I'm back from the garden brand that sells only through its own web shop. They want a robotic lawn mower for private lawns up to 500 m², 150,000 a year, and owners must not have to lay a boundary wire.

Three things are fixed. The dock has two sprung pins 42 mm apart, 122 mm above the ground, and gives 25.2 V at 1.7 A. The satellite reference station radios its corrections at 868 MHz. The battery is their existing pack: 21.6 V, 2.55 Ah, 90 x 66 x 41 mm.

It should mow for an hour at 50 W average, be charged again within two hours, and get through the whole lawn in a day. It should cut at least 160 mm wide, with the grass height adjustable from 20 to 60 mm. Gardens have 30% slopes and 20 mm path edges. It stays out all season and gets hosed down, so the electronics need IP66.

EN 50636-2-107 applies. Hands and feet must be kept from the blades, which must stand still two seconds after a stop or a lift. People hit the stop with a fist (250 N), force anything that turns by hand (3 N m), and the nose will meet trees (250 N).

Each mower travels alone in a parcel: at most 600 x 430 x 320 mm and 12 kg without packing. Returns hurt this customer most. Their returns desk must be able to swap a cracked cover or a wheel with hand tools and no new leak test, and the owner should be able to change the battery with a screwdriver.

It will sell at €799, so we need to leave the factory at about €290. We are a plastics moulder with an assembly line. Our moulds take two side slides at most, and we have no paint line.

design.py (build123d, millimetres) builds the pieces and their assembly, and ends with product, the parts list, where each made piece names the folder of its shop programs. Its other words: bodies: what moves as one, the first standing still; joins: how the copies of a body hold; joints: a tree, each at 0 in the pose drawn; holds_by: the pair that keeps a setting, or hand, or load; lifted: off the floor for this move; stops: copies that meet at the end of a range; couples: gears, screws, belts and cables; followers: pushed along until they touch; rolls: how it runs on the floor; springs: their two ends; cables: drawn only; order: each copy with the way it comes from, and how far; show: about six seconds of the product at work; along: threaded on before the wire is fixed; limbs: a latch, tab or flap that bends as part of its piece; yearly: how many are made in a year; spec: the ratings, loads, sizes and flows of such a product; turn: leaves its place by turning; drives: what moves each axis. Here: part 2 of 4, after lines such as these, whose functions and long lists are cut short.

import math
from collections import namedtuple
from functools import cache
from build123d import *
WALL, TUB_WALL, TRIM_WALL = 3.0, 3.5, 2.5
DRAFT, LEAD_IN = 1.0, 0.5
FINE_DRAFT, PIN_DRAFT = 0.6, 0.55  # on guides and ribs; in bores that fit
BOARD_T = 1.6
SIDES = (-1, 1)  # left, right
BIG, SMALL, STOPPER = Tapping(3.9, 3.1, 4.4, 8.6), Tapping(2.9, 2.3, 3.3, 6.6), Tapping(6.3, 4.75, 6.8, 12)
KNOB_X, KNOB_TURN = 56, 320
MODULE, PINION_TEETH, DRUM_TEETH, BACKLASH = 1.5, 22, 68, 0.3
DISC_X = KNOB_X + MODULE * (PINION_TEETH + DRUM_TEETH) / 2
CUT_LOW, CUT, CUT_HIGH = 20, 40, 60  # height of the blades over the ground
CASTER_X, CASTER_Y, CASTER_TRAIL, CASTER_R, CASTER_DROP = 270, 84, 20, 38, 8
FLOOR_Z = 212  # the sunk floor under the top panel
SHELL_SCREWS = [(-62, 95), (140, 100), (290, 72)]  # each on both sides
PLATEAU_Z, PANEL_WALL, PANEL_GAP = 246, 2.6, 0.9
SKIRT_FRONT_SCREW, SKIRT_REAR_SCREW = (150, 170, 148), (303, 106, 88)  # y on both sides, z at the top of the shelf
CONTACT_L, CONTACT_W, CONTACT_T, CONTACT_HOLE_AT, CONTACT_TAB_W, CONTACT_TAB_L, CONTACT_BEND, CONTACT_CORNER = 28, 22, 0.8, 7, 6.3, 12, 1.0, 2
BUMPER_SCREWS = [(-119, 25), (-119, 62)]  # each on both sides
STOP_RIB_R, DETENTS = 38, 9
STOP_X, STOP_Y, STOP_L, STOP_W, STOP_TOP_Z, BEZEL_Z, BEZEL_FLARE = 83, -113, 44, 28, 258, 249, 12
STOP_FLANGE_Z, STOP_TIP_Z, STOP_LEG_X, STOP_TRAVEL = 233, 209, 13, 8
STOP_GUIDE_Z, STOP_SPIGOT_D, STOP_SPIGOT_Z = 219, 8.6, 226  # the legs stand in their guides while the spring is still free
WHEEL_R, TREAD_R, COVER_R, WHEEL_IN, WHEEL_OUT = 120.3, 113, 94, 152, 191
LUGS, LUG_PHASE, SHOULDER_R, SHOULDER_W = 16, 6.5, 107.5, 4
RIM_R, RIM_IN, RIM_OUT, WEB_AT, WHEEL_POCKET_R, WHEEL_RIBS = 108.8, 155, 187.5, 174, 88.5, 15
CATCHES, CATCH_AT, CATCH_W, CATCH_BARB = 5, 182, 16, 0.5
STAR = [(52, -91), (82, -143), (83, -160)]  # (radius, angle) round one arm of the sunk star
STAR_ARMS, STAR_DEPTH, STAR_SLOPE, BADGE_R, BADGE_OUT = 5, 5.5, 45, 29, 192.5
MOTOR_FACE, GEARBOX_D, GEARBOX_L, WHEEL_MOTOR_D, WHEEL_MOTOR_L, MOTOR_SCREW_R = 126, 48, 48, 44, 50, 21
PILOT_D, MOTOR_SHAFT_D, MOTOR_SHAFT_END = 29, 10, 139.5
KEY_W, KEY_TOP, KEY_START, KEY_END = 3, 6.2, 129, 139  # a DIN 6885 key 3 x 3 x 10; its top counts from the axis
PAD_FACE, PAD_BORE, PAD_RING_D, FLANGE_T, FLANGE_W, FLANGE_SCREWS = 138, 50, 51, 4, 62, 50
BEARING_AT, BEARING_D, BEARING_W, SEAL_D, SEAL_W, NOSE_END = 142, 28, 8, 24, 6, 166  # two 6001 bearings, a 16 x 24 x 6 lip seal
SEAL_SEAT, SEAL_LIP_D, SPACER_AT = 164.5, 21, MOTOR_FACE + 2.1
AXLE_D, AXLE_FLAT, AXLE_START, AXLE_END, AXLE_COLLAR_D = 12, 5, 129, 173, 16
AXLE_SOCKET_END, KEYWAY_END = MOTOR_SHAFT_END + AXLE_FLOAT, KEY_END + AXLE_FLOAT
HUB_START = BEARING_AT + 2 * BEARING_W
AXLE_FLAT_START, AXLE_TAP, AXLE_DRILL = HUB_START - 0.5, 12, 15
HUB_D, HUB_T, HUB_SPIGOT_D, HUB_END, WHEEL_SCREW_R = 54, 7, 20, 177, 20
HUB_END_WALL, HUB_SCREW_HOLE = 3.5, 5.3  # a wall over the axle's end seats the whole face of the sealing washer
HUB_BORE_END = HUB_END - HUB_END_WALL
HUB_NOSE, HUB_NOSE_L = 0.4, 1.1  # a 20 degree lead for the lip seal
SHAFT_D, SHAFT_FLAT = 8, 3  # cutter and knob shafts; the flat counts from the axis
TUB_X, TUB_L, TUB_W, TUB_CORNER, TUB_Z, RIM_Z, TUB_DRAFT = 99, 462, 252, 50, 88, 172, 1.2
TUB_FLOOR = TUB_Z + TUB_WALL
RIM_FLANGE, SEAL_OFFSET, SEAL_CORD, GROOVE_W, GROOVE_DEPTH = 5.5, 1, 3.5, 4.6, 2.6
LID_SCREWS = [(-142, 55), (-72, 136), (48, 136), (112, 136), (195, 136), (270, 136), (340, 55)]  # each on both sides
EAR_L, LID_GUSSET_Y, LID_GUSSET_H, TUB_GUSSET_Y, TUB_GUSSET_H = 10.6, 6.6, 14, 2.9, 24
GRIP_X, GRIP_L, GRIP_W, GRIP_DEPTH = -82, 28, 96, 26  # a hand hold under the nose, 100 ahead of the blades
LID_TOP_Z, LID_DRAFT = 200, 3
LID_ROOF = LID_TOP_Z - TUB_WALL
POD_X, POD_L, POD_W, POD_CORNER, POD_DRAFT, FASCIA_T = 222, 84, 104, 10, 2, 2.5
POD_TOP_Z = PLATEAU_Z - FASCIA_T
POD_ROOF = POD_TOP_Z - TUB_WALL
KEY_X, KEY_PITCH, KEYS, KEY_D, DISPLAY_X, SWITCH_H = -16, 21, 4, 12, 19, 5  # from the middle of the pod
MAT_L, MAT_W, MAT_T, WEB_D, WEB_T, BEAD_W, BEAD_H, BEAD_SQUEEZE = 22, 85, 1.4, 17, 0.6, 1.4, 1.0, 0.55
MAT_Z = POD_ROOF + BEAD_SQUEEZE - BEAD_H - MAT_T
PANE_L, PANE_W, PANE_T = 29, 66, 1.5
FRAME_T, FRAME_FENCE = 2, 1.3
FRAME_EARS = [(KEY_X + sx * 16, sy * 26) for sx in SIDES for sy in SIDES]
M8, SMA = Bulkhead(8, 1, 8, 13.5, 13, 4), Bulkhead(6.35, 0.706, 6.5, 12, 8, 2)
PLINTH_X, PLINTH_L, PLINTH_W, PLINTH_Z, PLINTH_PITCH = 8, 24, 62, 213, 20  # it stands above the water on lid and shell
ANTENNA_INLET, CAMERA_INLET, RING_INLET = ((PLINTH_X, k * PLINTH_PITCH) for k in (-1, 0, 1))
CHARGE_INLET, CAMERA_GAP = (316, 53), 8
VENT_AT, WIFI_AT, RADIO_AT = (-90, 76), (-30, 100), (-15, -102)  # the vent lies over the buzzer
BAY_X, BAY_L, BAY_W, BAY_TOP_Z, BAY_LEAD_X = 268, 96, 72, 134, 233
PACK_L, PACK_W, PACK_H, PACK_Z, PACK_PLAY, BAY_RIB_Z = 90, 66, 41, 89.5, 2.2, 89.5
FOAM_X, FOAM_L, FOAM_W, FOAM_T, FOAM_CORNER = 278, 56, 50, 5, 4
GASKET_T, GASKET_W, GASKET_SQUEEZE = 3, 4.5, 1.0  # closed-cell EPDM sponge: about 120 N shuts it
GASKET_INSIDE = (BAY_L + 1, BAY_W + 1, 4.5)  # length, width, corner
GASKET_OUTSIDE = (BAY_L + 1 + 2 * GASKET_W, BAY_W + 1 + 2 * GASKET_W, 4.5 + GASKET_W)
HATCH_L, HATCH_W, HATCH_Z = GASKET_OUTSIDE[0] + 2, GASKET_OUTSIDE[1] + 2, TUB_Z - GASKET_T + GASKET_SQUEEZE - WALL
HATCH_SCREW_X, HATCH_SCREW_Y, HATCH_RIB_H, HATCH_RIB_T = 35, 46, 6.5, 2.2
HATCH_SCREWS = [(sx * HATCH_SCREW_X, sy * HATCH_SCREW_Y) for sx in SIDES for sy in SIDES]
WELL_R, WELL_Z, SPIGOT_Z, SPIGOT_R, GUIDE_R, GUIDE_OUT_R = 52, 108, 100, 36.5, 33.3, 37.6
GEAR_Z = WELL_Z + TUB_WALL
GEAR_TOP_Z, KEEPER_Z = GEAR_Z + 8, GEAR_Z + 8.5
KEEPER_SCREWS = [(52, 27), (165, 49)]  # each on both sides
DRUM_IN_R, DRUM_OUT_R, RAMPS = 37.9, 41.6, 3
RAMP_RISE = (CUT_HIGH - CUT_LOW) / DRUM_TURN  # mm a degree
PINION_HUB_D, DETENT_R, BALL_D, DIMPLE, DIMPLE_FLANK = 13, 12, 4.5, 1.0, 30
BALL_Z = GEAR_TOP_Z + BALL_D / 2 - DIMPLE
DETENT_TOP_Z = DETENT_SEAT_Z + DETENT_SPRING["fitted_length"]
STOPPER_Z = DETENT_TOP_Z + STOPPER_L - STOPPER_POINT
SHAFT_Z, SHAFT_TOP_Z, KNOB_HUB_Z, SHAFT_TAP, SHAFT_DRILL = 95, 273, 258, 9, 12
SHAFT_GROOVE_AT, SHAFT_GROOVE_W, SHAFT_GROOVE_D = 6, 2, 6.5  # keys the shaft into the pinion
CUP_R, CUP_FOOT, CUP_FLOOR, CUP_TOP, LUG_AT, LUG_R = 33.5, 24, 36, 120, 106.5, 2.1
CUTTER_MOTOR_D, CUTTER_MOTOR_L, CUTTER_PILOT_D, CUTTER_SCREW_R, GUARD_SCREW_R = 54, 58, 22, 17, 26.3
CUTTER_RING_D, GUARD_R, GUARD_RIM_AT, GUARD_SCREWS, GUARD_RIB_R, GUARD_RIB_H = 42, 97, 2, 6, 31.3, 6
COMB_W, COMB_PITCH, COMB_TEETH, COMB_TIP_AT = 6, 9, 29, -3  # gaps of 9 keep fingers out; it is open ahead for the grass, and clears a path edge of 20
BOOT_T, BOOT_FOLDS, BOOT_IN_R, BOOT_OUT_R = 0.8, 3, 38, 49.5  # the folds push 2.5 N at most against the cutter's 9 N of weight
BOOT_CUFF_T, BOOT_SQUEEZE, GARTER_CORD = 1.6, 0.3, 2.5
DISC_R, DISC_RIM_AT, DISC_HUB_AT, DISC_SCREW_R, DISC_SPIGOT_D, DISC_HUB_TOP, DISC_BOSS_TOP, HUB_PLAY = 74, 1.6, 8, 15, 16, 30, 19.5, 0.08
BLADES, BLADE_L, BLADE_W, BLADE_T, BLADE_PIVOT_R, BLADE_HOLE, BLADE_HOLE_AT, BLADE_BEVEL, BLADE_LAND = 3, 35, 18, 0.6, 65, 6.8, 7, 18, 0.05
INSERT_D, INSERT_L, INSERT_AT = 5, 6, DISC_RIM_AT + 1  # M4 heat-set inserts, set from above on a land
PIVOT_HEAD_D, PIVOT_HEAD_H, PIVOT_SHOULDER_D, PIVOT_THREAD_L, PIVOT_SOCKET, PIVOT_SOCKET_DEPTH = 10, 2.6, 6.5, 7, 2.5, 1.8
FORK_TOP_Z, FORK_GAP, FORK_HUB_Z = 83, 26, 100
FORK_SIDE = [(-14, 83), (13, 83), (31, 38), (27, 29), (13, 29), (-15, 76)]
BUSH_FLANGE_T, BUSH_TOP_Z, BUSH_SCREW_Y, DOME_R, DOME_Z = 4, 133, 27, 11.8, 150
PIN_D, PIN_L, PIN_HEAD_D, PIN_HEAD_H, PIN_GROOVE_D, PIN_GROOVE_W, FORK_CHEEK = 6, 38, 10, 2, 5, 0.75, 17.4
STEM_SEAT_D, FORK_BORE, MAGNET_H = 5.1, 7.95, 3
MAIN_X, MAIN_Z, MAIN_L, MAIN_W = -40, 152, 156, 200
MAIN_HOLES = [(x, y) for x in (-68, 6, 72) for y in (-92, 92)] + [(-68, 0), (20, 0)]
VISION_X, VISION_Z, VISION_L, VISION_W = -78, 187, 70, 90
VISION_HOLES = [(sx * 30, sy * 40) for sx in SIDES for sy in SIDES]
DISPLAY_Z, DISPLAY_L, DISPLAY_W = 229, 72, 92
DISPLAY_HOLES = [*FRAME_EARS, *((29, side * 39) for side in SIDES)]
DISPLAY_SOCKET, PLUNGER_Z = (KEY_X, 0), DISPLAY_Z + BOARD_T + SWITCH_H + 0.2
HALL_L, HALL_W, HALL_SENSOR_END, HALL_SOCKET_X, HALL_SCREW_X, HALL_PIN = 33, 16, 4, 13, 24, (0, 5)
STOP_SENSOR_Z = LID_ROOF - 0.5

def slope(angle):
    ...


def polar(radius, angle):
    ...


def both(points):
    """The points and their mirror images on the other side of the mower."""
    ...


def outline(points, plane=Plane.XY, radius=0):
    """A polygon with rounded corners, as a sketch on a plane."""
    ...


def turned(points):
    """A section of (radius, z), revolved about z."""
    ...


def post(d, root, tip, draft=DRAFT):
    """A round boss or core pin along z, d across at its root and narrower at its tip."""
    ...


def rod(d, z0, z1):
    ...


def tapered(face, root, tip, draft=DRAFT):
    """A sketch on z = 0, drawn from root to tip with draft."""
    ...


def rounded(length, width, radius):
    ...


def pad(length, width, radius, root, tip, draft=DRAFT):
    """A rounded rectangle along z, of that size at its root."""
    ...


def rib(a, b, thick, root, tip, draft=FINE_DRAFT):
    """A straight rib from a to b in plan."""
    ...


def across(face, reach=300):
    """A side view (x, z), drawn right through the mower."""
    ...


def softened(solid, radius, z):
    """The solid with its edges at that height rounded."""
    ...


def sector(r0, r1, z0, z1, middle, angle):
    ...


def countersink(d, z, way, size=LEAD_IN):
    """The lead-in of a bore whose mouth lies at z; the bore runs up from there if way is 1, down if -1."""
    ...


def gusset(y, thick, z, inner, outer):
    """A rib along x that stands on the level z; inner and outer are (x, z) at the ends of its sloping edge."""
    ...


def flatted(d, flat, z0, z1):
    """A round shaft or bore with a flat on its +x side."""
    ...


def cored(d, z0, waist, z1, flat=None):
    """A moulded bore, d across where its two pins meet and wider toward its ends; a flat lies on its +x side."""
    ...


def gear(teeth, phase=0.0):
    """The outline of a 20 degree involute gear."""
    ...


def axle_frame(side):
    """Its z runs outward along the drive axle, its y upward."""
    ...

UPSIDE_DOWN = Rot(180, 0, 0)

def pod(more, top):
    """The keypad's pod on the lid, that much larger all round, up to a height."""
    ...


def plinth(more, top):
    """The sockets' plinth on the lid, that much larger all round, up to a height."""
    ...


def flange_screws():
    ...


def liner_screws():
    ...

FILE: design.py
def make_stop_button():
    t, foot = TRIM_WALL, STOP_FLANGE_Z - TRIM_WALL
    with BuildPart() as button:
        add(softened(pad(STOP_L, STOP_W, 8, foot, STOP_TOP_Z, FINE_DRAFT), 4, STOP_TOP_Z))
        add(pad(STOP_L + 4, STOP_W + 4, 10, foot, STOP_FLANGE_Z))
        add(softened(pad(STOP_L - 2 * t, STOP_W - 2 * t, 8 - t, foot, STOP_TOP_Z - t, FINE_DRAFT), 1.5, STOP_TOP_Z - t), mode=Mode.SUBTRACT)
        # two legs, each with a shoulder that its magnet is pushed against; their fins end the stroke on the shell's guides
        with GridLocations(2 * STOP_LEG_X, 0, 2, 1):
            add([softened(post(10.2, STOP_TOP_Z - 1, STOP_TIP_Z, FINE_DRAFT), 0.6, STOP_TIP_Z), pad(2.2, 16, 0, STOP_TOP_Z - 1, STOP_GUIDE_Z + STOP_TRAVEL, FINE_DRAFT)])
            add([post(6.2, STOP_TIP_Z, STOP_TIP_Z + MAGNET_H), post(5.1, STOP_TIP_Z, STOP_TOP_Z - t, FINE_DRAFT)], mode=Mode.SUBTRACT)
        add(post(STOP_SPIGOT_D, STOP_TOP_Z - 1, STOP_TOP_Z - 9, 2))
        add(post(5, STOP_TOP_Z - 9, STOP_TOP_Z - t, 2), mode=Mode.SUBTRACT)
    return button.part


def key_places():
    return [(KEY_X, (k - (KEYS - 1) / 2) * KEY_PITCH) for k in range(KEYS)]


def make_fascia():
    with BuildPart() as fascia:
        with BuildSketch():
            RectangleRounded(POD_L, POD_W, POD_CORNER)
        extrude(amount=FASCIA_T, taper=DRAFT)
        with Locations(*key_places()):
            add(post(KEY_D + 0.9, 0, FASCIA_T), mode=Mode.SUBTRACT)
    return fascia.part


def make_display_pane():
    """Glued under the pod's roof, it seals the display's opening, so that the fascia can be swapped."""
    with BuildPart() as pane:
        with BuildSketch():
            RectangleRounded(PANE_L, PANE_W, 4)
        extrude(amount=PANE_T)
    return pane.part


def make_keypad():
    """A silicone mat: a thin web carries each key, and a bead round its edge seals on the lid's roof."""
    top, key_top = MAT_Z + MAT_T, PLATEAU_Z + 0.8
    with BuildPart() as keypad:
        with Locations((KEY_X, 0)):
            add(pad(MAT_L, MAT_W, 3, MAT_Z, top, 0))
            add(pad(MAT_L - 1, MAT_W - 1, 2.5, top, top + BEAD_H, 0).cut(pad(MAT_L - 1 - 2 * BEAD_W, MAT_W - 1 - 2 * BEAD_W, 2.5 - BEAD_W, top, top + BEAD_H, 0)))
        with Locations(*key_places()):
            add(rod(WEB_D, MAT_Z + WEB_T, top), mode=Mode.SUBTRACT)
            add(softened(post(KEY_D, MAT_Z, key_top), 0.8, key_top))
            add(post(8, MAT_Z, MAT_Z + 4), mode=Mode.SUBTRACT)
            add(post(4.4, MAT_Z + 4, PLUNGER_Z, 3))
    return keypad.part


def make_key_frame():
    """It stands on the display board, whose screws pass its ears and press the mat against the lid."""
    foot, length, width = DISPLAY_Z + BOARD_T, MAT_L + 2 * FRAME_FENCE + 0.6, MAT_W + 2 * FRAME_FENCE + 0.6
    with BuildPart() as frame:
        with Locations(*FRAME_EARS):
            add(pad(11, 9, 4, foot, foot + FRAME_T))
        with Locations((KEY_X, 0)):
            add(pad(length, width, 4.5, foot, MAT_Z + 1.2))
            add([pad(length - 2 * FRAME_T - 0.2, width - 2 * FRAME_T - 0.2, 2.4, foot, MAT_Z - FRAME_T), pad(MAT_L + 0.4, MAT_W + 0.4, 3.2, MAT_Z + 1.2, MAT_Z)], mode=Mode.SUBTRACT)
        add([Pos(at) * rod(WEB_D, MAT_Z - FRAME_T, MAT_Z) for at in key_places()] + [Pos(at) * rod(SMALL.clear, foot, foot + FRAME_T) for at in FRAME_EARS], mode=Mode.SUBTRACT)
    return frame.part


def make_contact():
    """Its tab takes a 6.3 x 0.8 blade receptacle."""
    r, t, end = CONTACT_BEND, CONTACT_T, CONTACT_L / 2
    with BuildPart() as contact:
        with BuildSketch():
            RectangleRounded(CONTACT_L, CONTACT_W, CONTACT_CORNER)
            with Locations((-CONTACT_HOLE_AT, 0)):
                Circle(SMALL.clear / 2, mode=Mode.SUBTRACT)
        extrude(amount=t)
        with BuildSketch(Plane.XZ):
            with BuildLine():
                Polyline((end + 0.5, 0), (end - 1, 0), (end - 1, t), (end + 0.5, t))
                RadiusArc((end + 0.5, t), (end + 0.5 + r + t, -r), r + t)
                Polyline((end + 0.5 + r + t, -r), (end + 0.5 + r + t, -CONTACT_TAB_L), (end + 0.5 + r, -CONTACT_TAB_L), (end + 0.5 + r, -r))
                RadiusArc((end + 0.5 + r, -r), (end + 0.5, 0), -r)
            make_face()
        extrude(amount=CONTACT_TAB_W / 2, both=True)
    return contact.part


# ---------------------------------------------------------------- The sealed housing


def tub_plan(more):
    """The tub's outline at its rim, that much larger all round."""
    return Pos(TUB_X, 0) * rounded(TUB_L + 2 * more, TUB_W + 2 * more, TUB_CORNER + more)


def pillar(top, screw=SMALL):
    """A hollow pillar on the tub's floor with a screw boss on top: (body, core pins)."""
    body = post(13, TUB_FLOOR - 0.5, top - 11).fuse(post(screw.boss + 0.4, top - 12, top))
    return body, [post(8, TUB_Z, top - 13.5), post(screw.pilot + 0.1, top, top - 10.5, 0.5)]


def main_holes():
    return [(MAIN_X + x, y) for x, y in MAIN_HOLES]


def hatch_screws():
    return [(BAY_X + x, y) for x, y in HATCH_SCREWS]


def bush_screws():
    return [(CASTER_X, side * CASTER_Y + way * BUSH_SCREW_Y) for side in SIDES for way in SIDES]


def lift_sensor_places():
    return [Location((CASTER_X, side * CASTER_Y, DOME_Z), (0, 0, 180)) for side in SIDES]


def stop_sensor_places():
    return [Location((STOP_X + side * STOP_LEG_X, STOP_Y, STOP_SENSOR_Z), (0, 0, 90)) * UPSIDE_DOWN for side in SIDES]


def in_plan(place, point):
    at = (place * Pos(point)).position
    return at.X, at.Y


def ear_places():
    """A place at each of the lid's screws, with x pointing outward."""
    return [Pos(x, y) * Rot(0, 0, 90 * math.copysign(1, y) if abs(y) > TUB_W / 2 else 90 - 90 * math.copysign(1, x)) for x, y in both(LID_SCREWS)]


def ear_plate(root_w, tip_w, root, tip):
    return tapered(outline([(-9, -root_w / 2), (EAR_L / 2, -tip_w / 2), (EAR_L / 2, tip_w / 2), (-9, root_w / 2)], radius=2.5), root, tip)


def tub_ear():
    """A boss on a plate, with two gussets down the wall."""
    gussets = [gusset(side * TUB_GUSSET_Y, 2.4, RIM_Z, (-12, RIM_Z - TUB_GUSSET_H), (0, RIM_Z - 11)) for side in SIDES]
    return post(BIG.boss + 0.4, RIM_Z, RIM_Z - 13).fuse(ear_plate(20, 10, RIM_Z, RIM_Z - 4), *gussets)


def lid_ear():
    """A wide lug, with a gusset up the wall on each side of the screw's head."""
    top = RIM_Z + TUB_WALL
    return ear_plate(28, 17, RIM_Z, top).fuse(*(gusset(side * LID_GUSSET_Y, 2.4, RIM_Z + 1, (-14, top + LID_GUSSET_H + 1), (3, top + 1)) for side in SIDES))


def pad_bore():
    return post(PAD_BORE + 0.2, PAD_FACE, TUB_W / 2 - 7, FINE_DRAFT).fuse(countersink(PAD_BORE + 0.2, PAD_FACE, -1))


def foam_seat(root, tip):
    """A low fence that grips a battery pad."""
    fence = pad(FOAM_L + 4, FOAM_W + 4, FOAM_CORNER + 2, root, tip)
    return Pos(FOAM_X - BAY_X, 0) * fence.cut(pad(FOAM_L - 0.4, FOAM_W - 0.4, FOAM_CORNER - 0.2, tip, root))


def battery_bay():
    """The room for the pack, with eight ribs that lead it in and leave it 0.7 a side at the least."""
    ribs = [rib((-BAY_L, y), (BAY_L, y), 2.4, BAY_TOP_Z + 1, BAY_RIB_Z + 1) for y in (-20, 20)] + [rib((x, -BAY_W), (x, BAY_W), 2.4, BAY_TOP_Z + 1, BAY_RIB_Z + 1) for x in (-26, 26)]
    pack = pad(PACK_L + PACK_PLAY, PACK_W + PACK_PLAY, 0, BAY_RIB_Z, BAY_TOP_Z, FINE_DRAFT).fuse(pad(BAY_L - 1, BAY_W - 1, 0, BAY_RIB_Z, BAY_RIB_Z + 6, 20))
    return pad(BAY_L, BAY_W, 4, TUB_Z, BAY_TOP_Z).cut(*(r.cut(pack) for r in ribs), foam_seat(BAY_TOP_Z + 0.5, BAY_TOP_Z - 2))


def make_tub():
    t, wall_y = TUB_WALL, TUB_W / 2
    with BuildPart() as tub:
        add(softened(tapered(tub_plan(0), RIM_Z, TUB_Z, TUB_DRAFT), 4, TUB_Z))
        add([tapered(tub_plan(RIM_FLANGE), RIM_Z, RIM_Z - 4), tapered(tub_plan(RIM_FLANGE - 0.5), RIM_Z - 4, RIM_Z - 6.5, 66)])
        with Locations(*ear_places()):
            add(tub_ear())
        # outriggers for the skirt
        x, y, z = SKIRT_FRONT_SCREW
        for side in SIDES:
            add([Pos(x, side * y) * post(BIG.boss + 0.6, RIM_Z, z), *(rib((x + dx, side * (wall_y - 2)), (x, side * (y - 1)), 3, RIM_Z, z + 2) for dx in (-13, 22))])
        # pads for the drive units
        with Locations(*map(axle_frame, SIDES)):
            add(post(PAD_BORE + 8.6, wall_y - t, PAD_FACE))
            for at in flange_screws():
                add([Pos(at) * post(BIG.boss + 0.4, wall_y - t, PAD_FACE), rib(tuple(0.75 * v for v in at), at, 2.6, wall_y - t, PAD_FACE - 1)])
            for at in liner_screws():
                add([Pos(at) * post(BIG.boss + 0.6, wall_y - t, PAD_FACE + FLANGE_T), rib(tuple(0.6 * v for v in at), at, 2.6, wall_y - t, PAD_FACE - 1)])
        add(softened(tapered(tub_plan(-t), RIM_Z, TUB_FLOOR, TUB_DRAFT), 1.5, TUB_FLOOR), mode=Mode.SUBTRACT)
        with Locations(*map(axle_frame, SIDES)):
            add([pad_bore(), *(Pos(at) * post(BIG.pilot + 0.1, PAD_FACE, PAD_FACE - 12, 0.5) for at in flange_screws())], mode=Mode.SUBTRACT)
            add([Pos(at) * post(BIG.pilot + 0.1, PAD_FACE + FLANGE_T, PAD_FACE + FLANGE_T - 12, 0.5) for at in liner_screws()], mode=Mode.SUBTRACT)
        # groove for the seal
        groove = [tub_plan(SEAL_OFFSET + side * GROOVE_W / 2) for side in SIDES]
        extrude(Pos(0, 0, RIM_Z) * (groove[1] - groove[0]), GROOVE_DEPTH, dir=(0, 0, -1), mode=Mode.SUBTRACT)
        # ribs across the floor
        add([rib((x, -wall_y + 4), (x, wall_y - 4), 2.4, TUB_FLOOR - 0.5, TUB_FLOOR + 10) for x in (GRIP_X, -56, 195)])
        add([rib((DISC_X, side * WELL_R), (DISC_X, side * (wall_y - 4)), 2.4, TUB_FLOOR - 0.5, TUB_FLOOR + 16) for side in SIDES])
        add([rib((-TUB_L / 2 + TUB_X + 4, y), (-56, y), 2.4, TUB_FLOOR - 0.5, TUB_FLOOR + 9) for y in (-36, 36)])
        # hand hold
        with Locations((GRIP_X, 0)):
            add(softened(pad(GRIP_L + 2 * t, GRIP_W + 2 * t, 6 + t, TUB_Z, TUB_Z + GRIP_DEPTH + t), 4 + t, TUB_Z + GRIP_DEPTH + t))
            add(softened(pad(GRIP_L, GRIP_W, 6, TUB_Z, TUB_Z + GRIP_DEPTH), 4, TUB_Z + GRIP_DEPTH), mode=Mode.SUBTRACT)
        # the boot's well, with the guide tube and its three slots
        with Locations((DISC_X, 0)):
            taper = (RIM_Z - GEAR_Z) * slope(FINE_DRAFT)
            add(turned([(0, TUB_Z), (WELL_R + t, TUB_Z), (WELL_R + t - 0.4, GEAR_Z), (GUIDE_OUT_R, GEAR_Z), (GUIDE_OUT_R - taper, RIM_Z), (0, RIM_Z)]))
            bore_top = GUIDE_R + (RIM_Z - SPIGOT_Z) * slope(FINE_DRAFT)
            add(turned([(0, TUB_Z), (WELL_R, TUB_Z), (WELL_R - 0.4, WELL_Z), (SPIGOT_R + 0.1, WELL_Z), (SPIGOT_R, SPIGOT_Z), (GUIDE_R, SPIGOT_Z), (bore_top, RIM_Z), (0, RIM_Z)]), mode=Mode.SUBTRACT)
            with PolarLocations(GUIDE_R + 2, RAMPS):
                add(pad(9, 2 * LUG_R + 1.4, 0, RIM_Z, CUT_LOW + LUG_AT - LUG_R, 0.55), mode=Mode.SUBTRACT)
        # socket for the pinion
        with Locations((KNOB_X, 0)):
            add(post(PINION_HUB_D + 6.6, TUB_FLOOR - 0.5, WELL_Z))
            add(post(PINION_HUB_D + 0.2, WELL_Z, TUB_FLOOR, FINE_DRAFT), mode=Mode.SUBTRACT)
        # battery bay
        with Locations((BAY_X, 0)):
            add(softened(pad(BAY_L + 2 * WALL, BAY_W + 2 * WALL, 7, TUB_Z, BAY_TOP_Z + WALL), 2.5, BAY_TOP_Z + WALL))
            add(battery_bay(), mode=Mode.SUBTRACT)
        # closed domes over the casters' stems, each with a pin for its sensor board
        for place in lift_sensor_places():
            add([place * post(2 * DOME_R + 5.4, TUB_Z - DOME_Z, 0), place * Pos(HALL_PIN) * post(2, -0.5, 2.5, 3), place * rib((DOME_R, 0), (HALL_SCREW_X, 0), 2.2, TUB_FLOOR - DOME_Z - 0.5, -14)])
            add(place * post(2 * DOME_R, TUB_Z - DOME_Z, -TRIM_WALL), mode=Mode.SUBTRACT)
        # pillars for the boards and the gear keeper
        lift_screws = [in_plan(place, (HALL_SCREW_X, 0)) for place in lift_sensor_places()]
        for points, top in ((main_holes(), MAIN_Z), (both(KEEPER_SCREWS), KEEPER_Z), (lift_screws, DOME_Z)):
            body, pins = pillar(top)
            with Locations(*points):
                add(body)
                add(pins, mode=Mode.SUBTRACT)
        # blind bosses for the screws that come from below
        with Locations(*hatch_screws(), *bush_screws(), *both(BUMPER_SCREWS), *both([SKIRT_REAR_SCREW[:2]])):
            add(post(BIG.boss + 0.4, TUB_FLOOR - 0.5, TUB_Z + 14.5))
            add(post(BIG.pilot + 0.1, TUB_Z, TUB_Z + 12, 0.5), mode=Mode.SUBTRACT)
        holes = [Pos(at) * post(BIG.pilot + 0.1, RIM_Z, RIM_Z - 13.5, 0.5) for at in both(LID_SCREWS)]
        holes += [Pos(at) * post(BIG.pilot + 0.1, z, RIM_Z + 0.5, 0.5) for at in both([SKIRT_FRONT_SCREW[:2]])]
        holes += [Pos(BAY_LEAD_X, 0) * rod(18, BAY_TOP_Z, BAY_TOP_Z + WALL), Pos(CHARGE_INLET) * post(M8.d + 0.3, TUB_FLOOR, TUB_Z)]
        add(holes, mode=Mode.SUBTRACT)
    return tub.part


def make_lid_seal():
    with BuildPart() as seal:
        path = tub_plan(SEAL_OFFSET).outer_wire()
        sweep(Plane(path @ 0, z_dir=path % 0) * Face(Wire.make_circle(SEAL_CORD / 2)), path)
    return seal.part


def vision_place():
    return Pos(VISION_X, 0, VISION_Z) * UPSIDE_DOWN


def make_lid():
    t, floor = TUB_WALL, FLOOR_Z - WALL
    with BuildPart() as lid:
        add([tapered(tub_plan(RIM_FLANGE), RIM_Z, RIM_Z + t), softened(tapered(tub_plan(-2), RIM_Z + 1, LID_TOP_Z, LID_DRAFT), 4, LID_TOP_Z)])
        add(tapered(tub_plan(-t - 0.3), RIM_Z + 1, RIM_Z - 2.5, 0))  # spigot into the tub
        with Locations(*ear_places()):
            add(lid_ear())
        add([pod(0, POD_TOP_Z), softened(plinth(0, PLINTH_Z), 2, PLINTH_Z)])
        add([softened(tapered(tub_plan(-2 - t + 0.1), RIM_Z - 2.5, LID_ROOF, LID_DRAFT), 1, LID_ROOF), pod(-t, POD_ROOF), plinth(-t, PLINTH_Z - t)], mode=Mode.SUBTRACT)
        # ribs under the roof
        add([rib((x, -y), (x, y), 2.2, LID_ROOF + 0.5, LID_ROOF - 7) for x, y in ((30, 120.5), (300, 116))])
        add([rib((-35, y), (300, y), 2.2, LID_ROOF + 0.5, LID_ROOF - 6) for y in (-72, 72)])
        # posts for the shell
        with Locations(*both(SHELL_SCREWS)):
            add([post(BIG.boss + 0.4, LID_TOP_Z - 1, floor), post(BIG.boss, LID_ROOF + 1, LID_ROOF - 1.5)])
            add(post(BIG.pilot + 0.1, floor, LID_ROOF + 1, 0.5), mode=Mode.SUBTRACT)
        # the knob shaft's gland, for an 8 x 2 O-ring
        with Locations((KNOB_X, 0)):
            add(post(16.6, LID_TOP_Z - 1, floor - 0.1))
            add([rod(11.3, floor - 2.9, floor), post(SHAFT_D + 0.4, LID_ROOF, floor, FINE_DRAFT)], mode=Mode.SUBTRACT)
        # bosses for the boards
        bosses = [((VISION_X + x, y), LID_ROOF, VISION_Z) for x, y in VISION_HOLES]
        bosses += [((POD_X + x, y), POD_ROOF, DISPLAY_Z + BOARD_T + FRAME_T * ((x, y) in FRAME_EARS)) for x, y in DISPLAY_HOLES]
        for at, roof, top in bosses:
            with Locations(at):
                add(post(SMALL.boss + 0.2, roof + 1, top))
                add(post(SMALL.pilot + 0.1, top, roof + 0.5, 0.5), mode=Mode.SUBTRACT)
        for place in stop_sensor_places():
            with Locations(in_plan(place, (HALL_SCREW_X, 0))):
                add([post(SMALL.boss + 0.2, LID_TOP_Z - 1, floor - 1.5), post(SMALL.boss, LID_ROOF + 1, STOP_SENSOR_Z)])
                add(post(SMALL.pilot + 0.1, STOP_SENSOR_Z, floor - 4, 0.5), mode=Mode.SUBTRACT)
            with Locations(in_plan(place, HALL_PIN)):
                add([post(4, LID_ROOF + 1, STOP_SENSOR_Z), post(2, STOP_SENSOR_Z + 0.5, STOP_SENSOR_Z - 2.5, 3)])
        # openings: screws, vent, sockets, keys, display
        holes = [Pos(at) * post(BIG.clear + 0.1, RIM_Z, RIM_Z + t) for at in both(LID_SCREWS)]
        holes += [Pos(VENT_AT) * post(6, LID_ROOF, LID_TOP_Z)]
        holes += [Pos(at) * post(kind.d + 0.3, PLINTH_Z - t, PLINTH_Z) for at, kind in ((ANTENNA_INLET, SMA), (CAMERA_INLET, M8), (RING_INLET, M8))]
        holes += [Pos(POD_X + x, y) * post(KEY_D + 0.9, POD_ROOF, POD_TOP_Z) for x, y in key_places()]
        add([*holes, Pos(POD_X + DISPLAY_X, 0) * pad(22, 58, 3, POD_ROOF, POD_TOP_Z)], mode=Mode.SUBTRACT)
    return lid.part


def make_hatch():
    top, low, t = HATCH_Z + WALL, HATCH_Z - HATCH_RIB_H, HATCH_RIB_T
    length, width = HATCH_L, HATCH_W
    with BuildPart() as hatch:
        # a rim under the gasket, and ribs from screw to screw and along the middle
        add(pad(length, width, 9, top, low))
        add(pad(length - 2 * t - 0.2, width - 2 * t - 0.2, 9 - t, low, HATCH_Z), mode=Mode.SUBTRACT)
        add([rib((side * HATCH_SCREW_X, 1 - width / 2), (side * HATCH_SCREW_X, width / 2 - 1), t, HATCH_Z + 1, low, DRAFT) for side in SIDES])
        add([rib((1 - length / 2, side * 14), (length / 2 - 1, side * 14), t, HATCH_Z + 1, low, DRAFT) for side in SIDES])
        # a cupped ear for each screw, with a post that limits the squeeze
        with Locations(*HATCH_SCREWS):
            add([post(13, top, low), post(7.4, top - 1, TUB_Z)])
            add([post(8.6, low, HATCH_Z), post(BIG.clear + 0.1, TUB_Z, HATCH_Z)], mode=Mode.SUBTRACT)
        # spigot into the bay
        add(pad(BAY_L - 0.6, BAY_W - 0.6, 3.7, top - 1, TUB_Z + 1.2))
        add(pad(BAY_L - 4.2, BAY_W - 4.2, 2, TUB_Z + 1.2, top), mode=Mode.SUBTRACT)
        add(foam_seat(top - 0.5, top + 2))
    return hatch.part


def make_hatch_gasket():
    with BuildPart() as gasket:
        with BuildSketch():
            RectangleRounded(*GASKET_OUTSIDE)
            RectangleRounded(*GASKET_INSIDE, mode=Mode.SUBTRACT)
        extrude(amount=GASKET_T)
    return gasket.part


def make_battery_pad():
    with BuildPart() as foam:
        with BuildSketch():
            RectangleRounded(FOAM_L, FOAM_W, FOAM_CORNER)
        extrude(amount=FOAM_T)
    return foam.part


# ---------------------------------------------------------------- Drive wheels: z runs outward along the axle


def wheel_screws():
    return [polar(WHEEL_SCREW_R, 90 + 120 * k) for k in range(3)]


def catch_windows(top, more=0.01):
    """The openings in the wheel's web under the catches for its cover."""
    return [sector(WHEEL_POCKET_R - 3, WHEEL_POCKET_R + more, WEB_AT - 0.5, top, 360 / CATCHES * k + 180 / WHEEL_RIBS, math.degrees((CATCH_W + 2) / WHEEL_POCKET_R)) for k in range(CATCHES)]


def rim_r(z):
    return RIM_R - (z - RIM_IN) * slope(DRAFT)


def tread_pegs():
    return [polar(99, 360 / WHEEL_RIBS * (k + 0.5)) for k in range(WHEEL_RIBS)]


def make_wheel():
    t, r = TUB_WALL, WHEEL_POCKET_R
    with BuildPart() as wheel:
        section = [(HUB_SPIGOT_D / 2 + 0.1, WEB_AT), (r + t - 0.3, WEB_AT), (r + t, RIM_OUT - t), (rim_r(RIM_OUT) - t, RIM_OUT - t), (RIM_R - t, RIM_IN), (RIM_R, RIM_IN),
                   (rim_r(RIM_OUT), RIM_OUT), (HUB_SPIGOT_D / 2 + 0.1, RIM_OUT)]
        revolve(outline(section, Plane.XZ), Axis.Z)
        # ribs and the ring round the hub
        add(turned([(29.2, WEB_AT + 1), (31.8, WEB_AT + 1), (31.6, WEB_AT - 16), (29.4, WEB_AT - 16)]))
        with PolarLocations(0, WHEEL_RIBS):
            add(rib((30.5, 0), (RIM_R - 2, 0), 2.9, RIM_OUT - 1, RIM_IN + 4))
        add(post(2 * r + 0.3, RIM_OUT, WEB_AT + t, 0.85), mode=Mode.SUBTRACT)
        # catches for the cover
        catch = outline([(r - CATCH_BARB - 0.1, CATCH_AT), (r + 1, CATCH_AT), (r + 1, CATCH_AT + 4), (r + 0.05, CATCH_AT + 4), (r - CATCH_BARB - 0.1, CATCH_AT + 1)], Plane.XZ)
        angle = math.degrees(CATCH_W / r)
        add(catch_windows(WEB_AT + t + 0.01), mode=Mode.SUBTRACT)
        with PolarLocations(0, CATCHES, 180 / WHEEL_RIBS - angle / 2):
            add(Solid.revolve(catch, angle, Axis.Z))
        add([Pos(at) * post(5.6, WEB_AT + t, WEB_AT) for at in wheel_screws()] + [Pos(at) * post(5, RIM_OUT - t, RIM_OUT) for at in tread_pegs()], mode=Mode.SUBTRACT)
    return wheel.part


def lug(root, tip):
    """A lug of the tread, from the wheel's middle to one of its sides, where its round nose runs down the shoulder."""
    face = outline([(SHOULDER_R + 0.6, -3), (TREAD_R - 2, -5.5), (WHEEL_R, -2.4), (WHEEL_R, 2.4), (TREAD_R - 2, 5.5), (SHOULDER_R + 0.6, 3)], radius=2)
    return softened(tapered(face, root, tip, 1.5), 1.2, tip)


def make_tread():
    middle = (WHEEL_IN + WHEEL_OUT) / 2
    with BuildPart() as tread:
        section = [(0, WHEEL_IN), (TREAD_R - 2, WHEEL_IN), (TREAD_R - 0.3, WHEEL_IN + 2), (TREAD_R + 0.5, middle), (TREAD_R - 0.3, WHEEL_OUT - SHOULDER_W), (SHOULDER_R, WHEEL_OUT), (0, WHEEL_OUT)]
        revolve(outline(section, Plane.XZ), Axis.Z)
        with PolarLocations(0, LUGS, LUG_PHASE):
            add([lug(middle, WHEEL_OUT - 0.4), Rot(0, 0, 180 / LUGS) * lug(middle, WHEEL_IN + 0.4)])
        # the room of the wheel and its cover
        room = [(0, WHEEL_IN), (RIM_R - TUB_WALL + 0.1, WHEEL_IN), (RIM_R - TUB_WALL, RIM_IN), (RIM_R, RIM_IN), (rim_r(RIM_OUT), RIM_OUT), (COVER_R, RIM_OUT), (COVER_R + 0.6, WHEEL_OUT), (0, WHEEL_OUT)]
        revolve(outline(room, Plane.XZ), Axis.Z, mode=Mode.SUBTRACT)
        with Locations(*tread_pegs()):  # keyed through the wheel
            add(post(5, RIM_OUT - TUB_WALL, RIM_OUT))
    return tread.part


def star(depth, level):
    """The cover's sunk star, that deep under its surface, as a cutter that reaches up to a level."""
    points = [Vector(*polar(r, angle - k * 360 / STAR_ARMS)) for k in range(STAR_ARMS) for r, angle in STAR]
    wires = []
    for z in (WHEEL_OUT - STAR_DEPTH - depth, level):
        inward = (WHEEL_OUT - z) * slope(STAR_SLOPE) - depth / math.cos(math.radians(STAR_SLOPE))
        corners = []
        for before, p, after in zip(points[-1:] + points, points, points[1:] + points[:1]):
            n, m = (Vector(way.Y, -way.X).normalized() for way in (p - before, after - p))
            corners.append(p + (n + m) * (inward / (1 + n.dot(m))))
        wires.append((Pos(0, 0, z) * outline(corners, radius=3)).outer_wire())
    return Solid.make_loft(wires, ruled=True)


def make_wheel_cover():
    t, r = 2.3, WHEEL_POCKET_R
    back = WHEEL_OUT - t
    with BuildPart() as cover:
        # the rim, and a ring with a bead that snaps under the wheel's catches
        section = [(0, WHEEL_OUT), (COVER_R - 1.2, WHEEL_OUT), (COVER_R - 0.3, WHEEL_OUT - 0.9), (COVER_R - 0.3, RIM_OUT + 0.3), (r + 0.5, RIM_OUT), (r - 0.75, RIM_OUT - 0.1),
                   (r - 0.75, CATCH_AT - 0.02), (r - 0.1, CATCH_AT - 0.1), (r - 0.1, CATCH_AT - 0.8), (r - 1.1, CATCH_AT - 3), (r - 2.4, CATCH_AT - 3), (r - 2.7, back), (0, back)]
        revolve(outline(section, Plane.XZ), Axis.Z)
        add(star(t, back + 0.5) & rod(2 * r - 4, WEB_AT, WHEEL_OUT))
        add(star(0, WHEEL_OUT + 0.5), mode=Mode.SUBTRACT)
        floor = WHEEL_OUT - STAR_DEPTH
        add(softened(post(2 * BADGE_R + 3, floor - 1, BADGE_OUT, 12), 2, BADGE_OUT))
        add(post(2 * (BADGE_R - t) + 3.6, floor - t, BADGE_OUT - t, 12), mode=Mode.SUBTRACT)
    return cover.part


def motor_screws():
    return [polar(MOTOR_SCREW_R, 90 * k) for k in range(4)]


def housing_steps():
    """(diameter, z) through the housing: the motor's pilot, the bearings' seat, the seal's seat and its shoulder, each with a lead-in."""
    c = LEAD_IN
    return [(PILOT_D + 2 * c, MOTOR_FACE), (PILOT_D, MOTOR_FACE + c), (PILOT_D, BEARING_AT - 1), (BEARING_D, BEARING_AT), (BEARING_D, HUB_START), (SEAL_D + c, HUB_START),
            (SEAL_D, HUB_START + c), (SEAL_D, SEAL_SEAT), (SEAL_LIP_D, SEAL_SEAT), (SEAL_LIP_D, NOSE_END)]


def housing_bore():
    return turned([(0, MOTOR_FACE), *((d / 2, z) for d, z in housing_steps()), (0, NOSE_END)])


def make_bearing_housing():
    back = PAD_FACE + FLANGE_T
    with BuildPart() as housing:
        add([pad(FLANGE_W, FLANGE_W, 6, PAD_FACE, back, 2), post(35, back - 1, NOSE_END, 1.5), post(35.4, PAD_FACE + 1, MOTOR_FACE, 1.5)])
        # spigot into the tub, and the groove of a 51 x 2 O-ring
        add(turned([(22.5, PAD_FACE + 2), (PAD_BORE / 2 - 0.1, PAD_FACE + 2), (PAD_BORE / 2 - 0.2, PAD_FACE - 2.5), (PAD_BORE / 2 - 0.7, PAD_FACE - 3), (22.8, PAD_FACE - 3)]))
        r = PAD_RING_D / 2
        add(turned([(r - 0.1, PAD_FACE), (r + 2.8, PAD_FACE), (r + 2.7, PAD_FACE + 1.5), (r, PAD_FACE + 1.5)]), mode=Mode.SUBTRACT)
        with PolarLocations(0, 4):
            add(Pos(MOTOR_SCREW_R - 2, 0) * pad(11, 7, 3.2, PAD_FACE + 1, MOTOR_FACE, 1.5))
        add([housing_bore(), *(Pos(at) * rod(3.4, MOTOR_FACE, back) for at in motor_screws()), *(Pos(at) * post(BIG.clear + 0.3, back, PAD_FACE, 2) for at in flange_screws())], mode=Mode.SUBTRACT)
    return housing.part


def make_bearing_spacer():
    """It backs the bearings' outer rings, and ends 0.1 short of the motor's pilot."""
    with BuildPart() as spacer:
        add(post(PILOT_D - 0.2, SPACER_AT, BEARING_AT, 2.5))
        add(post(23.8, SPACER_AT, BEARING_AT, FINE_DRAFT), mode=Mode.SUBTRACT)
    return spacer.part


def drilled(d, mouth, end):
    """A drilled hole along z with the point of a 118 degree drill."""
    return turned([(0, mouth), (d / 2, mouth), (d / 2, end), (0, end + math.copysign(0.3 * d, end - mouth))])


def key_shape(width, start, end, top):
    """A key or its slot, with round ends, on the +x side of a shaft along z."""
    with BuildSketch(Plane.YZ, mode=Mode.PRIVATE) as section:
        with Locations((0, (start + end) / 2)):
            SlotOverall(end - start, width, rotation=90)
    return Solid.extrude(section.sketch.face(), (top, 0, 0))


def make_axle():
    r, collar = AXLE_D / 2, AXLE_COLLAR_D / 2
    with BuildPart() as axle:
        with BuildSketch(Plane.XZ):
            Polygon((0, AXLE_START), (collar, AXLE_START), (collar, BEARING_AT), (r, BEARING_AT), (r, AXLE_END - 0.5), (r - 0.5, AXLE_END), (0, AXLE_END), align=None)
        revolve(axis=Axis.Z)
        with Locations((AXLE_FLAT, 0, AXLE_FLAT_START)):
            Box(r, AXLE_D, 30, align=(Align.MIN, Align.CENTER, Align.MIN), mode=Mode.SUBTRACT)
        add([drilled(4.2, AXLE_END, AXLE_END - AXLE_DRILL), rod(5, AXLE_END, AXLE_END - AXLE_TAP)], mode=Mode.SUBTRACT)
        # socket for the motor's shaft, slotted for its key
        add([drilled(MOTOR_SHAFT_D, AXLE_START, AXLE_SOCKET_END), countersink(MOTOR_SHAFT_D, AXLE_START, 1)], mode=Mode.SUBTRACT)
        add(key_shape(KEY_W + 0.04, AXLE_START - KEY_W, KEYWAY_END, collar + 1), mode=Mode.SUBTRACT)
    return axle.part


def hub_bore(start=HUB_START, end=HUB_BORE_END):
    return flatted(AXLE_D + 0.06, AXLE_FLAT + 0.03, start, end)

def make_wheel_hub():
    land = AXLE_COLLAR_D / 2
    with BuildPart() as hub:
        with BuildSketch(Plane.XZ):
            Polygon((0, HUB_START), (land - HUB_NOSE, HUB_START), (land, HUB_START + HUB_NOSE_L), (land, WEB_AT - HUB_T), (HUB_D / 2, WEB_AT - HUB_T), (HUB_D / 2, WEB_AT),
                    (HUB_SPIGOT_D / 2, WEB_AT), (HUB_SPIGOT_D / 2, HUB_END), (0, HUB_END), align=None)
        revolve(axis=Axis.Z)
        add([hub_bore(), countersink(AXLE_D, HUB_START, 1), *(Pos(at) * rod(5, WEB_AT - HUB_T, WEB_AT) for at in wheel_screws())], mode=Mode.SUBTRACT)
        add(rod(HUB_SCREW_HOLE, HUB_BORE_END, HUB_END), mode=Mode.SUBTRACT)
    return hub.part


# ---------------------------------------------------------------- Height unit


def ramp_z(angle):
    """Height of the drum's ramp, that far round from where a lug stands."""
    steepest = math.atan(math.degrees(RAMP_RISE) / (DRUM_IN_R + 0.3))
    return CUT + LUG_AT - LUG_R / math.cos(steepest) - 0.01 + RAMP_RISE * angle


def make_height_drum():
    top, reach = ramp_z(60) + 5, 180 / RAMPS
    lean = (top - GEAR_Z) * slope(FINE_DRAFT)
    wall = turned([(DRUM_IN_R, GEAR_Z), (DRUM_OUT_R, GEAR_Z), (DRUM_OUT_R - lean, top), (DRUM_IN_R + lean, top)])
    sections = [Rot(0, 0, angle) * outline([(DRUM_IN_R - 1, GEAR_TOP_Z - 1), (DRUM_OUT_R + 1, GEAR_TOP_Z - 1), (DRUM_OUT_R + 1, ramp_z(angle)), (DRUM_IN_R - 1, ramp_z(angle))], Plane.XZ).outer_wire()
                for angle in (-reach + k * (2 * reach - 1) / 16 for k in range(17))]
    horn = Rot(0, 0, reach - 0.6) * Pos(DRUM_IN_R + 2, 0) * pad(10, 3.9, 0, GEAR_TOP_Z - 1, top - 0.5, FINE_DRAFT)
    with BuildPart() as drum:
        extrude(Pos(0, 0, GEAR_Z) * gear(DRUM_TEETH, 180 / DRUM_TEETH), GEAR_TOP_Z - GEAR_Z, dir=(0, 0, 1))
        root = MODULE * (DRUM_TEETH / 2 - 1.25)
        add([turned([(0, GEAR_Z), (DRUM_IN_R, GEAR_Z), (DRUM_IN_R + lean, top), (0, top)]),
             turned([(DRUM_OUT_R - 0.4, GEAR_Z), (root - 2.2, GEAR_Z), (root - 2.4, GEAR_TOP_Z - 2.5), (DRUM_OUT_R - 0.2, GEAR_TOP_Z - 2.5)])], mode=Mode.SUBTRACT)
        # three helical ramps, each ending in a horn
        with PolarLocations(0, RAMPS):
            add(Solid.make_loft(sections).fuse(horn) & wall)
    return drum.part


def make_pinion():
    """Moulded onto the flat and the groove of the knob's shaft."""
    low, shaft = GEAR_Z + 0.5, make_knob_shaft()
    with BuildPart() as pinion:
        extrude(Pos(0, 0, low) * gear(PINION_TEETH), GEAR_TOP_Z - low, dir=(0, 0, 1))
        add(post(MODULE * (PINION_TEETH - 2.5) - 4, low, GEAR_TOP_Z - 3.2), mode=Mode.SUBTRACT)
        add(post(PINION_HUB_D + 0.2, GEAR_TOP_Z - 1, TUB_FLOOR, FINE_DRAFT))
        add(shaft, mode=Mode.SUBTRACT)
        # shallow cones, out of which the ball rides at any friction
        apex = BALL_Z - BALL_D / 2 / math.cos(math.radians(DIMPLE_FLANK))
        with PolarLocations(DETENT_R, DETENTS, 90):
            add(turned([(0, apex), ((GEAR_TOP_Z - apex) / slope(DIMPLE_FLANK), GEAR_TOP_Z), (0, GEAR_TOP_Z)]), mode=Mode.SUBTRACT)
    return pinion.part


def make_knob_shaft():
    with BuildPart() as shaft:
        with Locations((0, 0, SHAFT_Z)):
            Cylinder(SHAFT_D / 2, SHAFT_TOP_Z - SHAFT_Z, align=(Align.CENTER, Align.CENTER, Align.MIN))
        chamfer(shaft.edges().filter_by(GeomType.CIRCLE), 0.5)
        groove = (SHAFT_Z + SHAFT_GROOVE_AT, SHAFT_Z + SHAFT_GROOVE_AT + SHAFT_GROOVE_W)
        add(rod(SHAFT_D + 1, *groove).cut(rod(SHAFT_GROOVE_D, *groove)), mode=Mode.SUBTRACT)
        for z0, z1 in ((SHAFT_Z, GEAR_TOP_Z), (KNOB_HUB_Z - 0.5, SHAFT_TOP_Z)):
            with Locations((SHAFT_FLAT, 0, z0)):
                Box(SHAFT_D, SHAFT_D, z1 - z0, align=(Align.MIN, Align.CENTER, Align.MIN), mode=Mode.SUBTRACT)
        add([drilled(3.3, SHAFT_TOP_Z, SHAFT_TOP_Z - SHAFT_DRILL), rod(4, SHAFT_TOP_Z, SHAFT_TOP_Z - SHAFT_TAP)], mode=Mode.SUBTRACT)
    return shaft.part


def make_gear_keeper():
    top = KEEPER_Z + TRIM_WALL
    (x0, y0), (x1, y1) = KEEPER_SCREWS
    with BuildPart() as keeper:
        with BuildSketch(Plane.XY.offset(KEEPER_Z)) as plan:
            Polygon((x0 - 10, -y0 - 4), (DISC_X - 15, -y1 - 10), (x1 + 8, -y1 - 7), (x1 + 18, 0), (x1 + 8, y1 + 7), (DISC_X - 15, y1 + 10), (x0 - 10, y0 + 4), align=None)
            fillet(plan.vertices(), 9)
            with Locations((DISC_X, 0)):
                Circle(DRUM_OUT_R + 1.2, mode=Mode.SUBTRACT)
            with Locations(*both(KEEPER_SCREWS)):
                Circle(SMALL.clear / 2, mode=Mode.SUBTRACT)
        extrude(amount=TRIM_WALL)
        with Locations((DISC_X, 0)):
            add(turned([(DRUM_OUT_R + 3, top - 1), (DRUM_OUT_R + 5, top - 1), (DRUM_OUT_R + 4.9, top + 5), (DRUM_OUT_R + 3.1, top + 5)]))
        # upper bearing of the shaft, and the detent's turret, which is loaded from above
        with Locations((KNOB_X, 0)):
            add([post(15, top - 1, top + 7), Pos(0, DETENT_R) * post(STOPPER.boss + 0.6, top - 1, STOPPER_Z, FINE_DRAFT)])
            add([post(SHAFT_D + 0.4, KEEPER_Z, top + 7, FINE_DRAFT), countersink(SHAFT_D + 0.4, KEEPER_Z, 1)], mode=Mode.SUBTRACT)
            with Locations((0, DETENT_R)):
                add([cored(STOPPER.pilot, KEEPER_Z, DETENT_TOP_Z, STOPPER_Z), countersink(STOPPER.pilot + 0.2, STOPPER_Z, -1)], mode=Mode.SUBTRACT)
    return keeper.part


# ---------------------------------------------------------------- Cutter: z counts from the blades


def cutter_screws():
    return [polar(CUTTER_SCREW_R, 90 * k) for k in range(4)]


def guard_screws():
    return [polar(GUARD_SCREW_R, 360 / GUARD_SCREWS * (k + 0.5)) for k in range(GUARD_SCREWS)]


def disc_screws():
    return [polar(DISC_SCREW_R, 60 + 120 * k) for k in range(3)]


def blade_pivots():
    return [polar(BLADE_PIVOT_R, 360 / BLADES * k) for k in range(BLADES)]


def make_motor_carrier():
    rim, ceiling = CUP_FOOT + BOOT_CUFF_T - BOOT_SQUEEZE, CUP_FLOOR - WALL
    outside = lambda z: CUP_R - (CUP_TOP - z) * slope(FINE_DRAFT)
    with BuildPart() as carrier:
        with BuildSketch(Plane.XZ):
            Polygon((CUTTER_PILOT_D / 2 + 0.1, ceiling), (outside(rim) - WALL, ceiling), (outside(rim) - WALL + 0.15, rim), (outside(rim), rim), (CUP_R, CUP_TOP), (CUP_R - WALL, CUP_TOP),
                    (outside(CUP_FLOOR) - WALL, CUP_FLOOR), (CUTTER_PILOT_D / 2 + 0.1, CUP_FLOOR), align=None)
        revolve(axis=Axis.Z)
        # groove of the O-ring under the motor, outside its screws
        r = CUTTER_RING_D / 2
        add(turned([(r - 0.1, CUP_FLOOR), (r + 2.7, CUP_FLOOR), (r + 2.65, CUP_FLOOR - 1.5), (r - 0.05, CUP_FLOOR - 1.5)]), mode=Mode.SUBTRACT)
        # lugs that run in the tub's slots and ride on the drum's ramps
        flare = LUG_R + (CUP_TOP - LUG_AT) * slope(FINE_DRAFT)
        with BuildSketch(Plane.YZ.offset(CUP_R - 1.5), mode=Mode.PRIVATE) as section:
            with BuildLine():
                Polyline((LUG_R, LUG_AT), (flare, CUP_TOP), (-flare, CUP_TOP), (-LUG_R, LUG_AT))
                ThreePointArc((-LUG_R, LUG_AT), (0, LUG_AT - LUG_R), (LUG_R, LUG_AT))
            make_face()
        finger = extrude(section.sketch, 12, dir=(1, 0, 0), mode=Mode.PRIVATE) & post(2 * DRUM_OUT_R + 0.6, CUP_TOP, LUG_AT - 4)
        with PolarLocations(0, RAMPS):
            add(finger)
        with Locations(*guard_screws()):
            add(post(SMALL.boss + 0.6, ceiling + 1, CUP_FOOT))
            add(post(SMALL.pilot + 0.1, CUP_FOOT, ceiling, 0.5), mode=Mode.SUBTRACT)
        with Locations(*cutter_screws()):
            add(rod(4.5, ceiling, CUP_FLOOR), mode=Mode.SUBTRACT)
    return carrier.part


def boot_line():
    """The middle of the boot's wall, as (radius, z)."""
    low, high, legs = CUT + CUP_FOOT, SPIGOT_Z - 1, 2 * BOOT_FOLDS
    folds = [(BOOT_OUT_R if k % 2 else BOOT_IN_R, low + BOOT_T / 2 + (high - low - BOOT_T / 2) * k / legs) for k in range(legs)]
    return [Vector(*p) for p in [(GUARD_SCREW_R + 4.2, folds[0][1]), *folds, (SPIGOT_R + BOOT_T / 2 - 0.1, high), (SPIGOT_R + BOOT_T / 2, WELL_Z - 0.2)]]


def make_boot():
    """Bellows from the carrier's foot to the tub's spigot, at the middle cutting height."""
    line = boot_line()
    low, high = line[0].Y, line[-2].Y
    normals = [Vector((a - b).Y, (b - a).X).normalized() for a, b in zip(line, line[1:])]
    mitres = [(n + m) * (BOOT_T / 2 / (1 + n.dot(m))) for n, m in zip(normals[:1] + normals, normals + normals[-1:])]
    with BuildPart() as boot:
        with BuildSketch(Plane.XZ) as section:
            Polygon(*[p + m for p, m in zip(line, mitres)][::-1], *[p - m for p, m in zip(line, mitres)], align=None)
            fillet([v for v in section.vertices() if v.X > BOOT_OUT_R + 1 or BOOT_IN_R - 4 < v.X < BOOT_IN_R - 1 and low + 3 < v.Y < high - 3], 0.9 * BOOT_T / 2)
        revolve(axis=Axis.Z)
        # a thicker flange for the guard to clamp, and a cuff with a lip that keeps the garter spring
        r, foot, cuff, top = line[0].X, low - BOOT_T / 2, SPIGOT_R + BOOT_CUFF_T, line[-1].Y
        add(turned([(r, foot), (r + 4.5, foot), (r + 3, foot + BOOT_CUFF_T), (r, foot + BOOT_CUFF_T)]))
        add(turned([(SPIGOT_R + 0.4, high + 1), (cuff, high + 2), (cuff, top - 1.5), (cuff + 0.6, top - 1), (cuff, top), (SPIGOT_R + 0.4, top)]))
    return boot.part


def make_guard():
    t, under, r = TRIM_WALL, CUP_FOOT - TRIM_WALL, GUARD_RIB_R
    with BuildPart() as guard:
        with BuildSketch(Plane.XZ) as section:
            Polygon((22, under), (55, under), (GUARD_R - 5.5, 10.5), (GUARD_R - t, GUARD_RIM_AT), (GUARD_R, GUARD_RIM_AT), (GUARD_R - 3.5, 12.5), (55.5, CUP_FOOT), (22, CUP_FOOT), align=None)
            fillet([v for v in section.vertices() if v.X > 50 and v.Y > 5], 4)
        revolve(axis=Axis.Z)
        # a rib under the boot's flange carries its squeeze from screw to screw
        add(turned([(r - 1.2, under + 1), (r + 1.2, under + 1), (r + 1.05, under - GUARD_RIB_H), (r - 1.05, under - GUARD_RIB_H)]))
        # a comb round sides and tail reaches below the blades
        with PolarLocations(GUARD_R - t / 2 - 0.05, COMB_TEETH, -COMB_PITCH * (COMB_TEETH - 1) / 2, COMB_PITCH * COMB_TEETH):
            add(pad(t - 0.2, COMB_W, 0, GUARD_RIM_AT, COMB_TIP_AT))
        with Locations(*guard_screws()):
            add(rod(SMALL.clear, under, CUP_FOOT), mode=Mode.SUBTRACT)
    return guard.part


def make_disc_hub():
    seat = DISC_HUB_AT + WALL
    with BuildPart() as hub:
        add([post(42, seat, seat + 3.5, 2), post(DISC_SPIGOT_D, seat + 1, DISC_HUB_AT, 1.5), post(15.6, seat + 1, DISC_HUB_TOP, 1.5)])
        with PolarLocations(0, 3, 60):
            add([Pos(DISC_SCREW_R, 0) * post(9, seat + 1, DISC_BOSS_TOP, 2), rib((6, 0), (DISC_SCREW_R, 0), 2.6, seat + 1, DISC_BOSS_TOP - 1, 2)])
        add([flatted(SHAFT_D + HUB_PLAY, SHAFT_FLAT + HUB_PLAY / 2, DISC_HUB_AT, DISC_HUB_TOP), countersink(SHAFT_D, DISC_HUB_TOP, -1)], mode=Mode.SUBTRACT)
        add([Pos(at) * rod(4, seat, DISC_BOSS_TOP) for at in disc_screws()], mode=Mode.SUBTRACT)
    return hub.part


def make_disc():
    t = WALL
    with BuildPart() as disc:
        with BuildSketch(Plane.XZ) as section:
            Polygon((DISC_SPIGOT_D / 2 + 0.1, DISC_HUB_AT), (30, DISC_HUB_AT), (52, DISC_RIM_AT), (DISC_R, DISC_RIM_AT), (DISC_R - 0.2, DISC_RIM_AT + t + 2), (DISC_R - 2, DISC_RIM_AT + t + 2),
                    (DISC_R - 2.2, DISC_RIM_AT + t), (52.5, DISC_RIM_AT + t), (30.5, DISC_HUB_AT + t), (DISC_SPIGOT_D / 2 + 0.1, DISC_HUB_AT + t), align=None)
            fillet([v for v in section.vertices() if 25 < v.X < 55], 10)
        revolve(axis=Axis.Z)
        with Locations(*blade_pivots()):
            add(post(10.4, INSERT_AT, INSERT_AT + INSERT_L))
            add([rod(4.1, DISC_RIM_AT, INSERT_AT), rod(INSERT_D, INSERT_AT, INSERT_AT + INSERT_L)], mode=Mode.SUBTRACT)
        with Locations(*disc_screws()):
            add(rod(4.5, DISC_HUB_AT, DISC_HUB_AT + t), mode=Mode.SUBTRACT)
    return disc.part


def make_blade():
    """Two holes, so that it can be turned end for end."""
    bevel = (BLADE_T - BLADE_LAND) / slope(BLADE_BEVEL)
    with BuildPart() as blade:
        with BuildSketch(Plane.YZ):
            half = [(BLADE_W / 2, 0), (BLADE_W / 2, BLADE_LAND), (BLADE_W / 2 - bevel, BLADE_T)]
            Polygon(*half, *[(-y, z) for y, z in half[::-1]], align=None)
        extrude(amount=BLADE_L / 2, both=True)
        with GridLocations(2 * BLADE_HOLE_AT, 0, 2, 1):
            Hole(BLADE_HOLE / 2)
    return blade.part


def make_blade_screw():
    r, tip = PIVOT_HEAD_D / 2, DISC_RIM_AT + PIVOT_THREAD_L
    with BuildPart() as screw:
        with BuildSketch(Plane.XZ):
            Polygon((0, -PIVOT_HEAD_H), (r - 1.2, -PIVOT_HEAD_H), (r, -1.2), (r, 0), (PIVOT_SHOULDER_D / 2, 0), (PIVOT_SHOULDER_D / 2, DISC_RIM_AT), (2, DISC_RIM_AT), (2, tip), (0, tip), align=None)
        revolve(axis=Axis.Z)
        with BuildSketch(Plane.XY.offset(-PIVOT_HEAD_H)):
            RegularPolygon(PIVOT_SOCKET / 2, 6, major_radius=False)
        extrude(amount=PIVOT_SOCKET_DEPTH, mode=Mode.SUBTRACT)
    return screw.part


# ---------------------------------------------------------------- Casters


def make_caster_fork():
    with BuildPart() as fork:
        with Locations((8, 0)):
            add(pad(70, 2 * FORK_CHEEK + 0.3, 0, 25, FORK_TOP_Z, FINE_DRAFT))
            add(pad(80, FORK_GAP + 1.2, 0, 24, FORK_TOP_Z - TUB_WALL, FINE_DRAFT), mode=Mode.SUBTRACT)
        add(across(outline(FORK_SIDE, radius=2.5)), mode=Mode.INTERSECT)
        add(post(15, FORK_TOP_Z - 1, FORK_HUB_Z))
        add([rod(FORK_BORE, FORK_TOP_Z - 5, FORK_HUB_Z), fork_pin(20)], mode=Mode.SUBTRACT)
    return fork.part


def fork_pin(reach):
    return Pos(CASTER_TRAIL, 0, CASTER_R) * Rot(90, 0, 0) * rod(PIN_D + 0.15, -reach, reach)
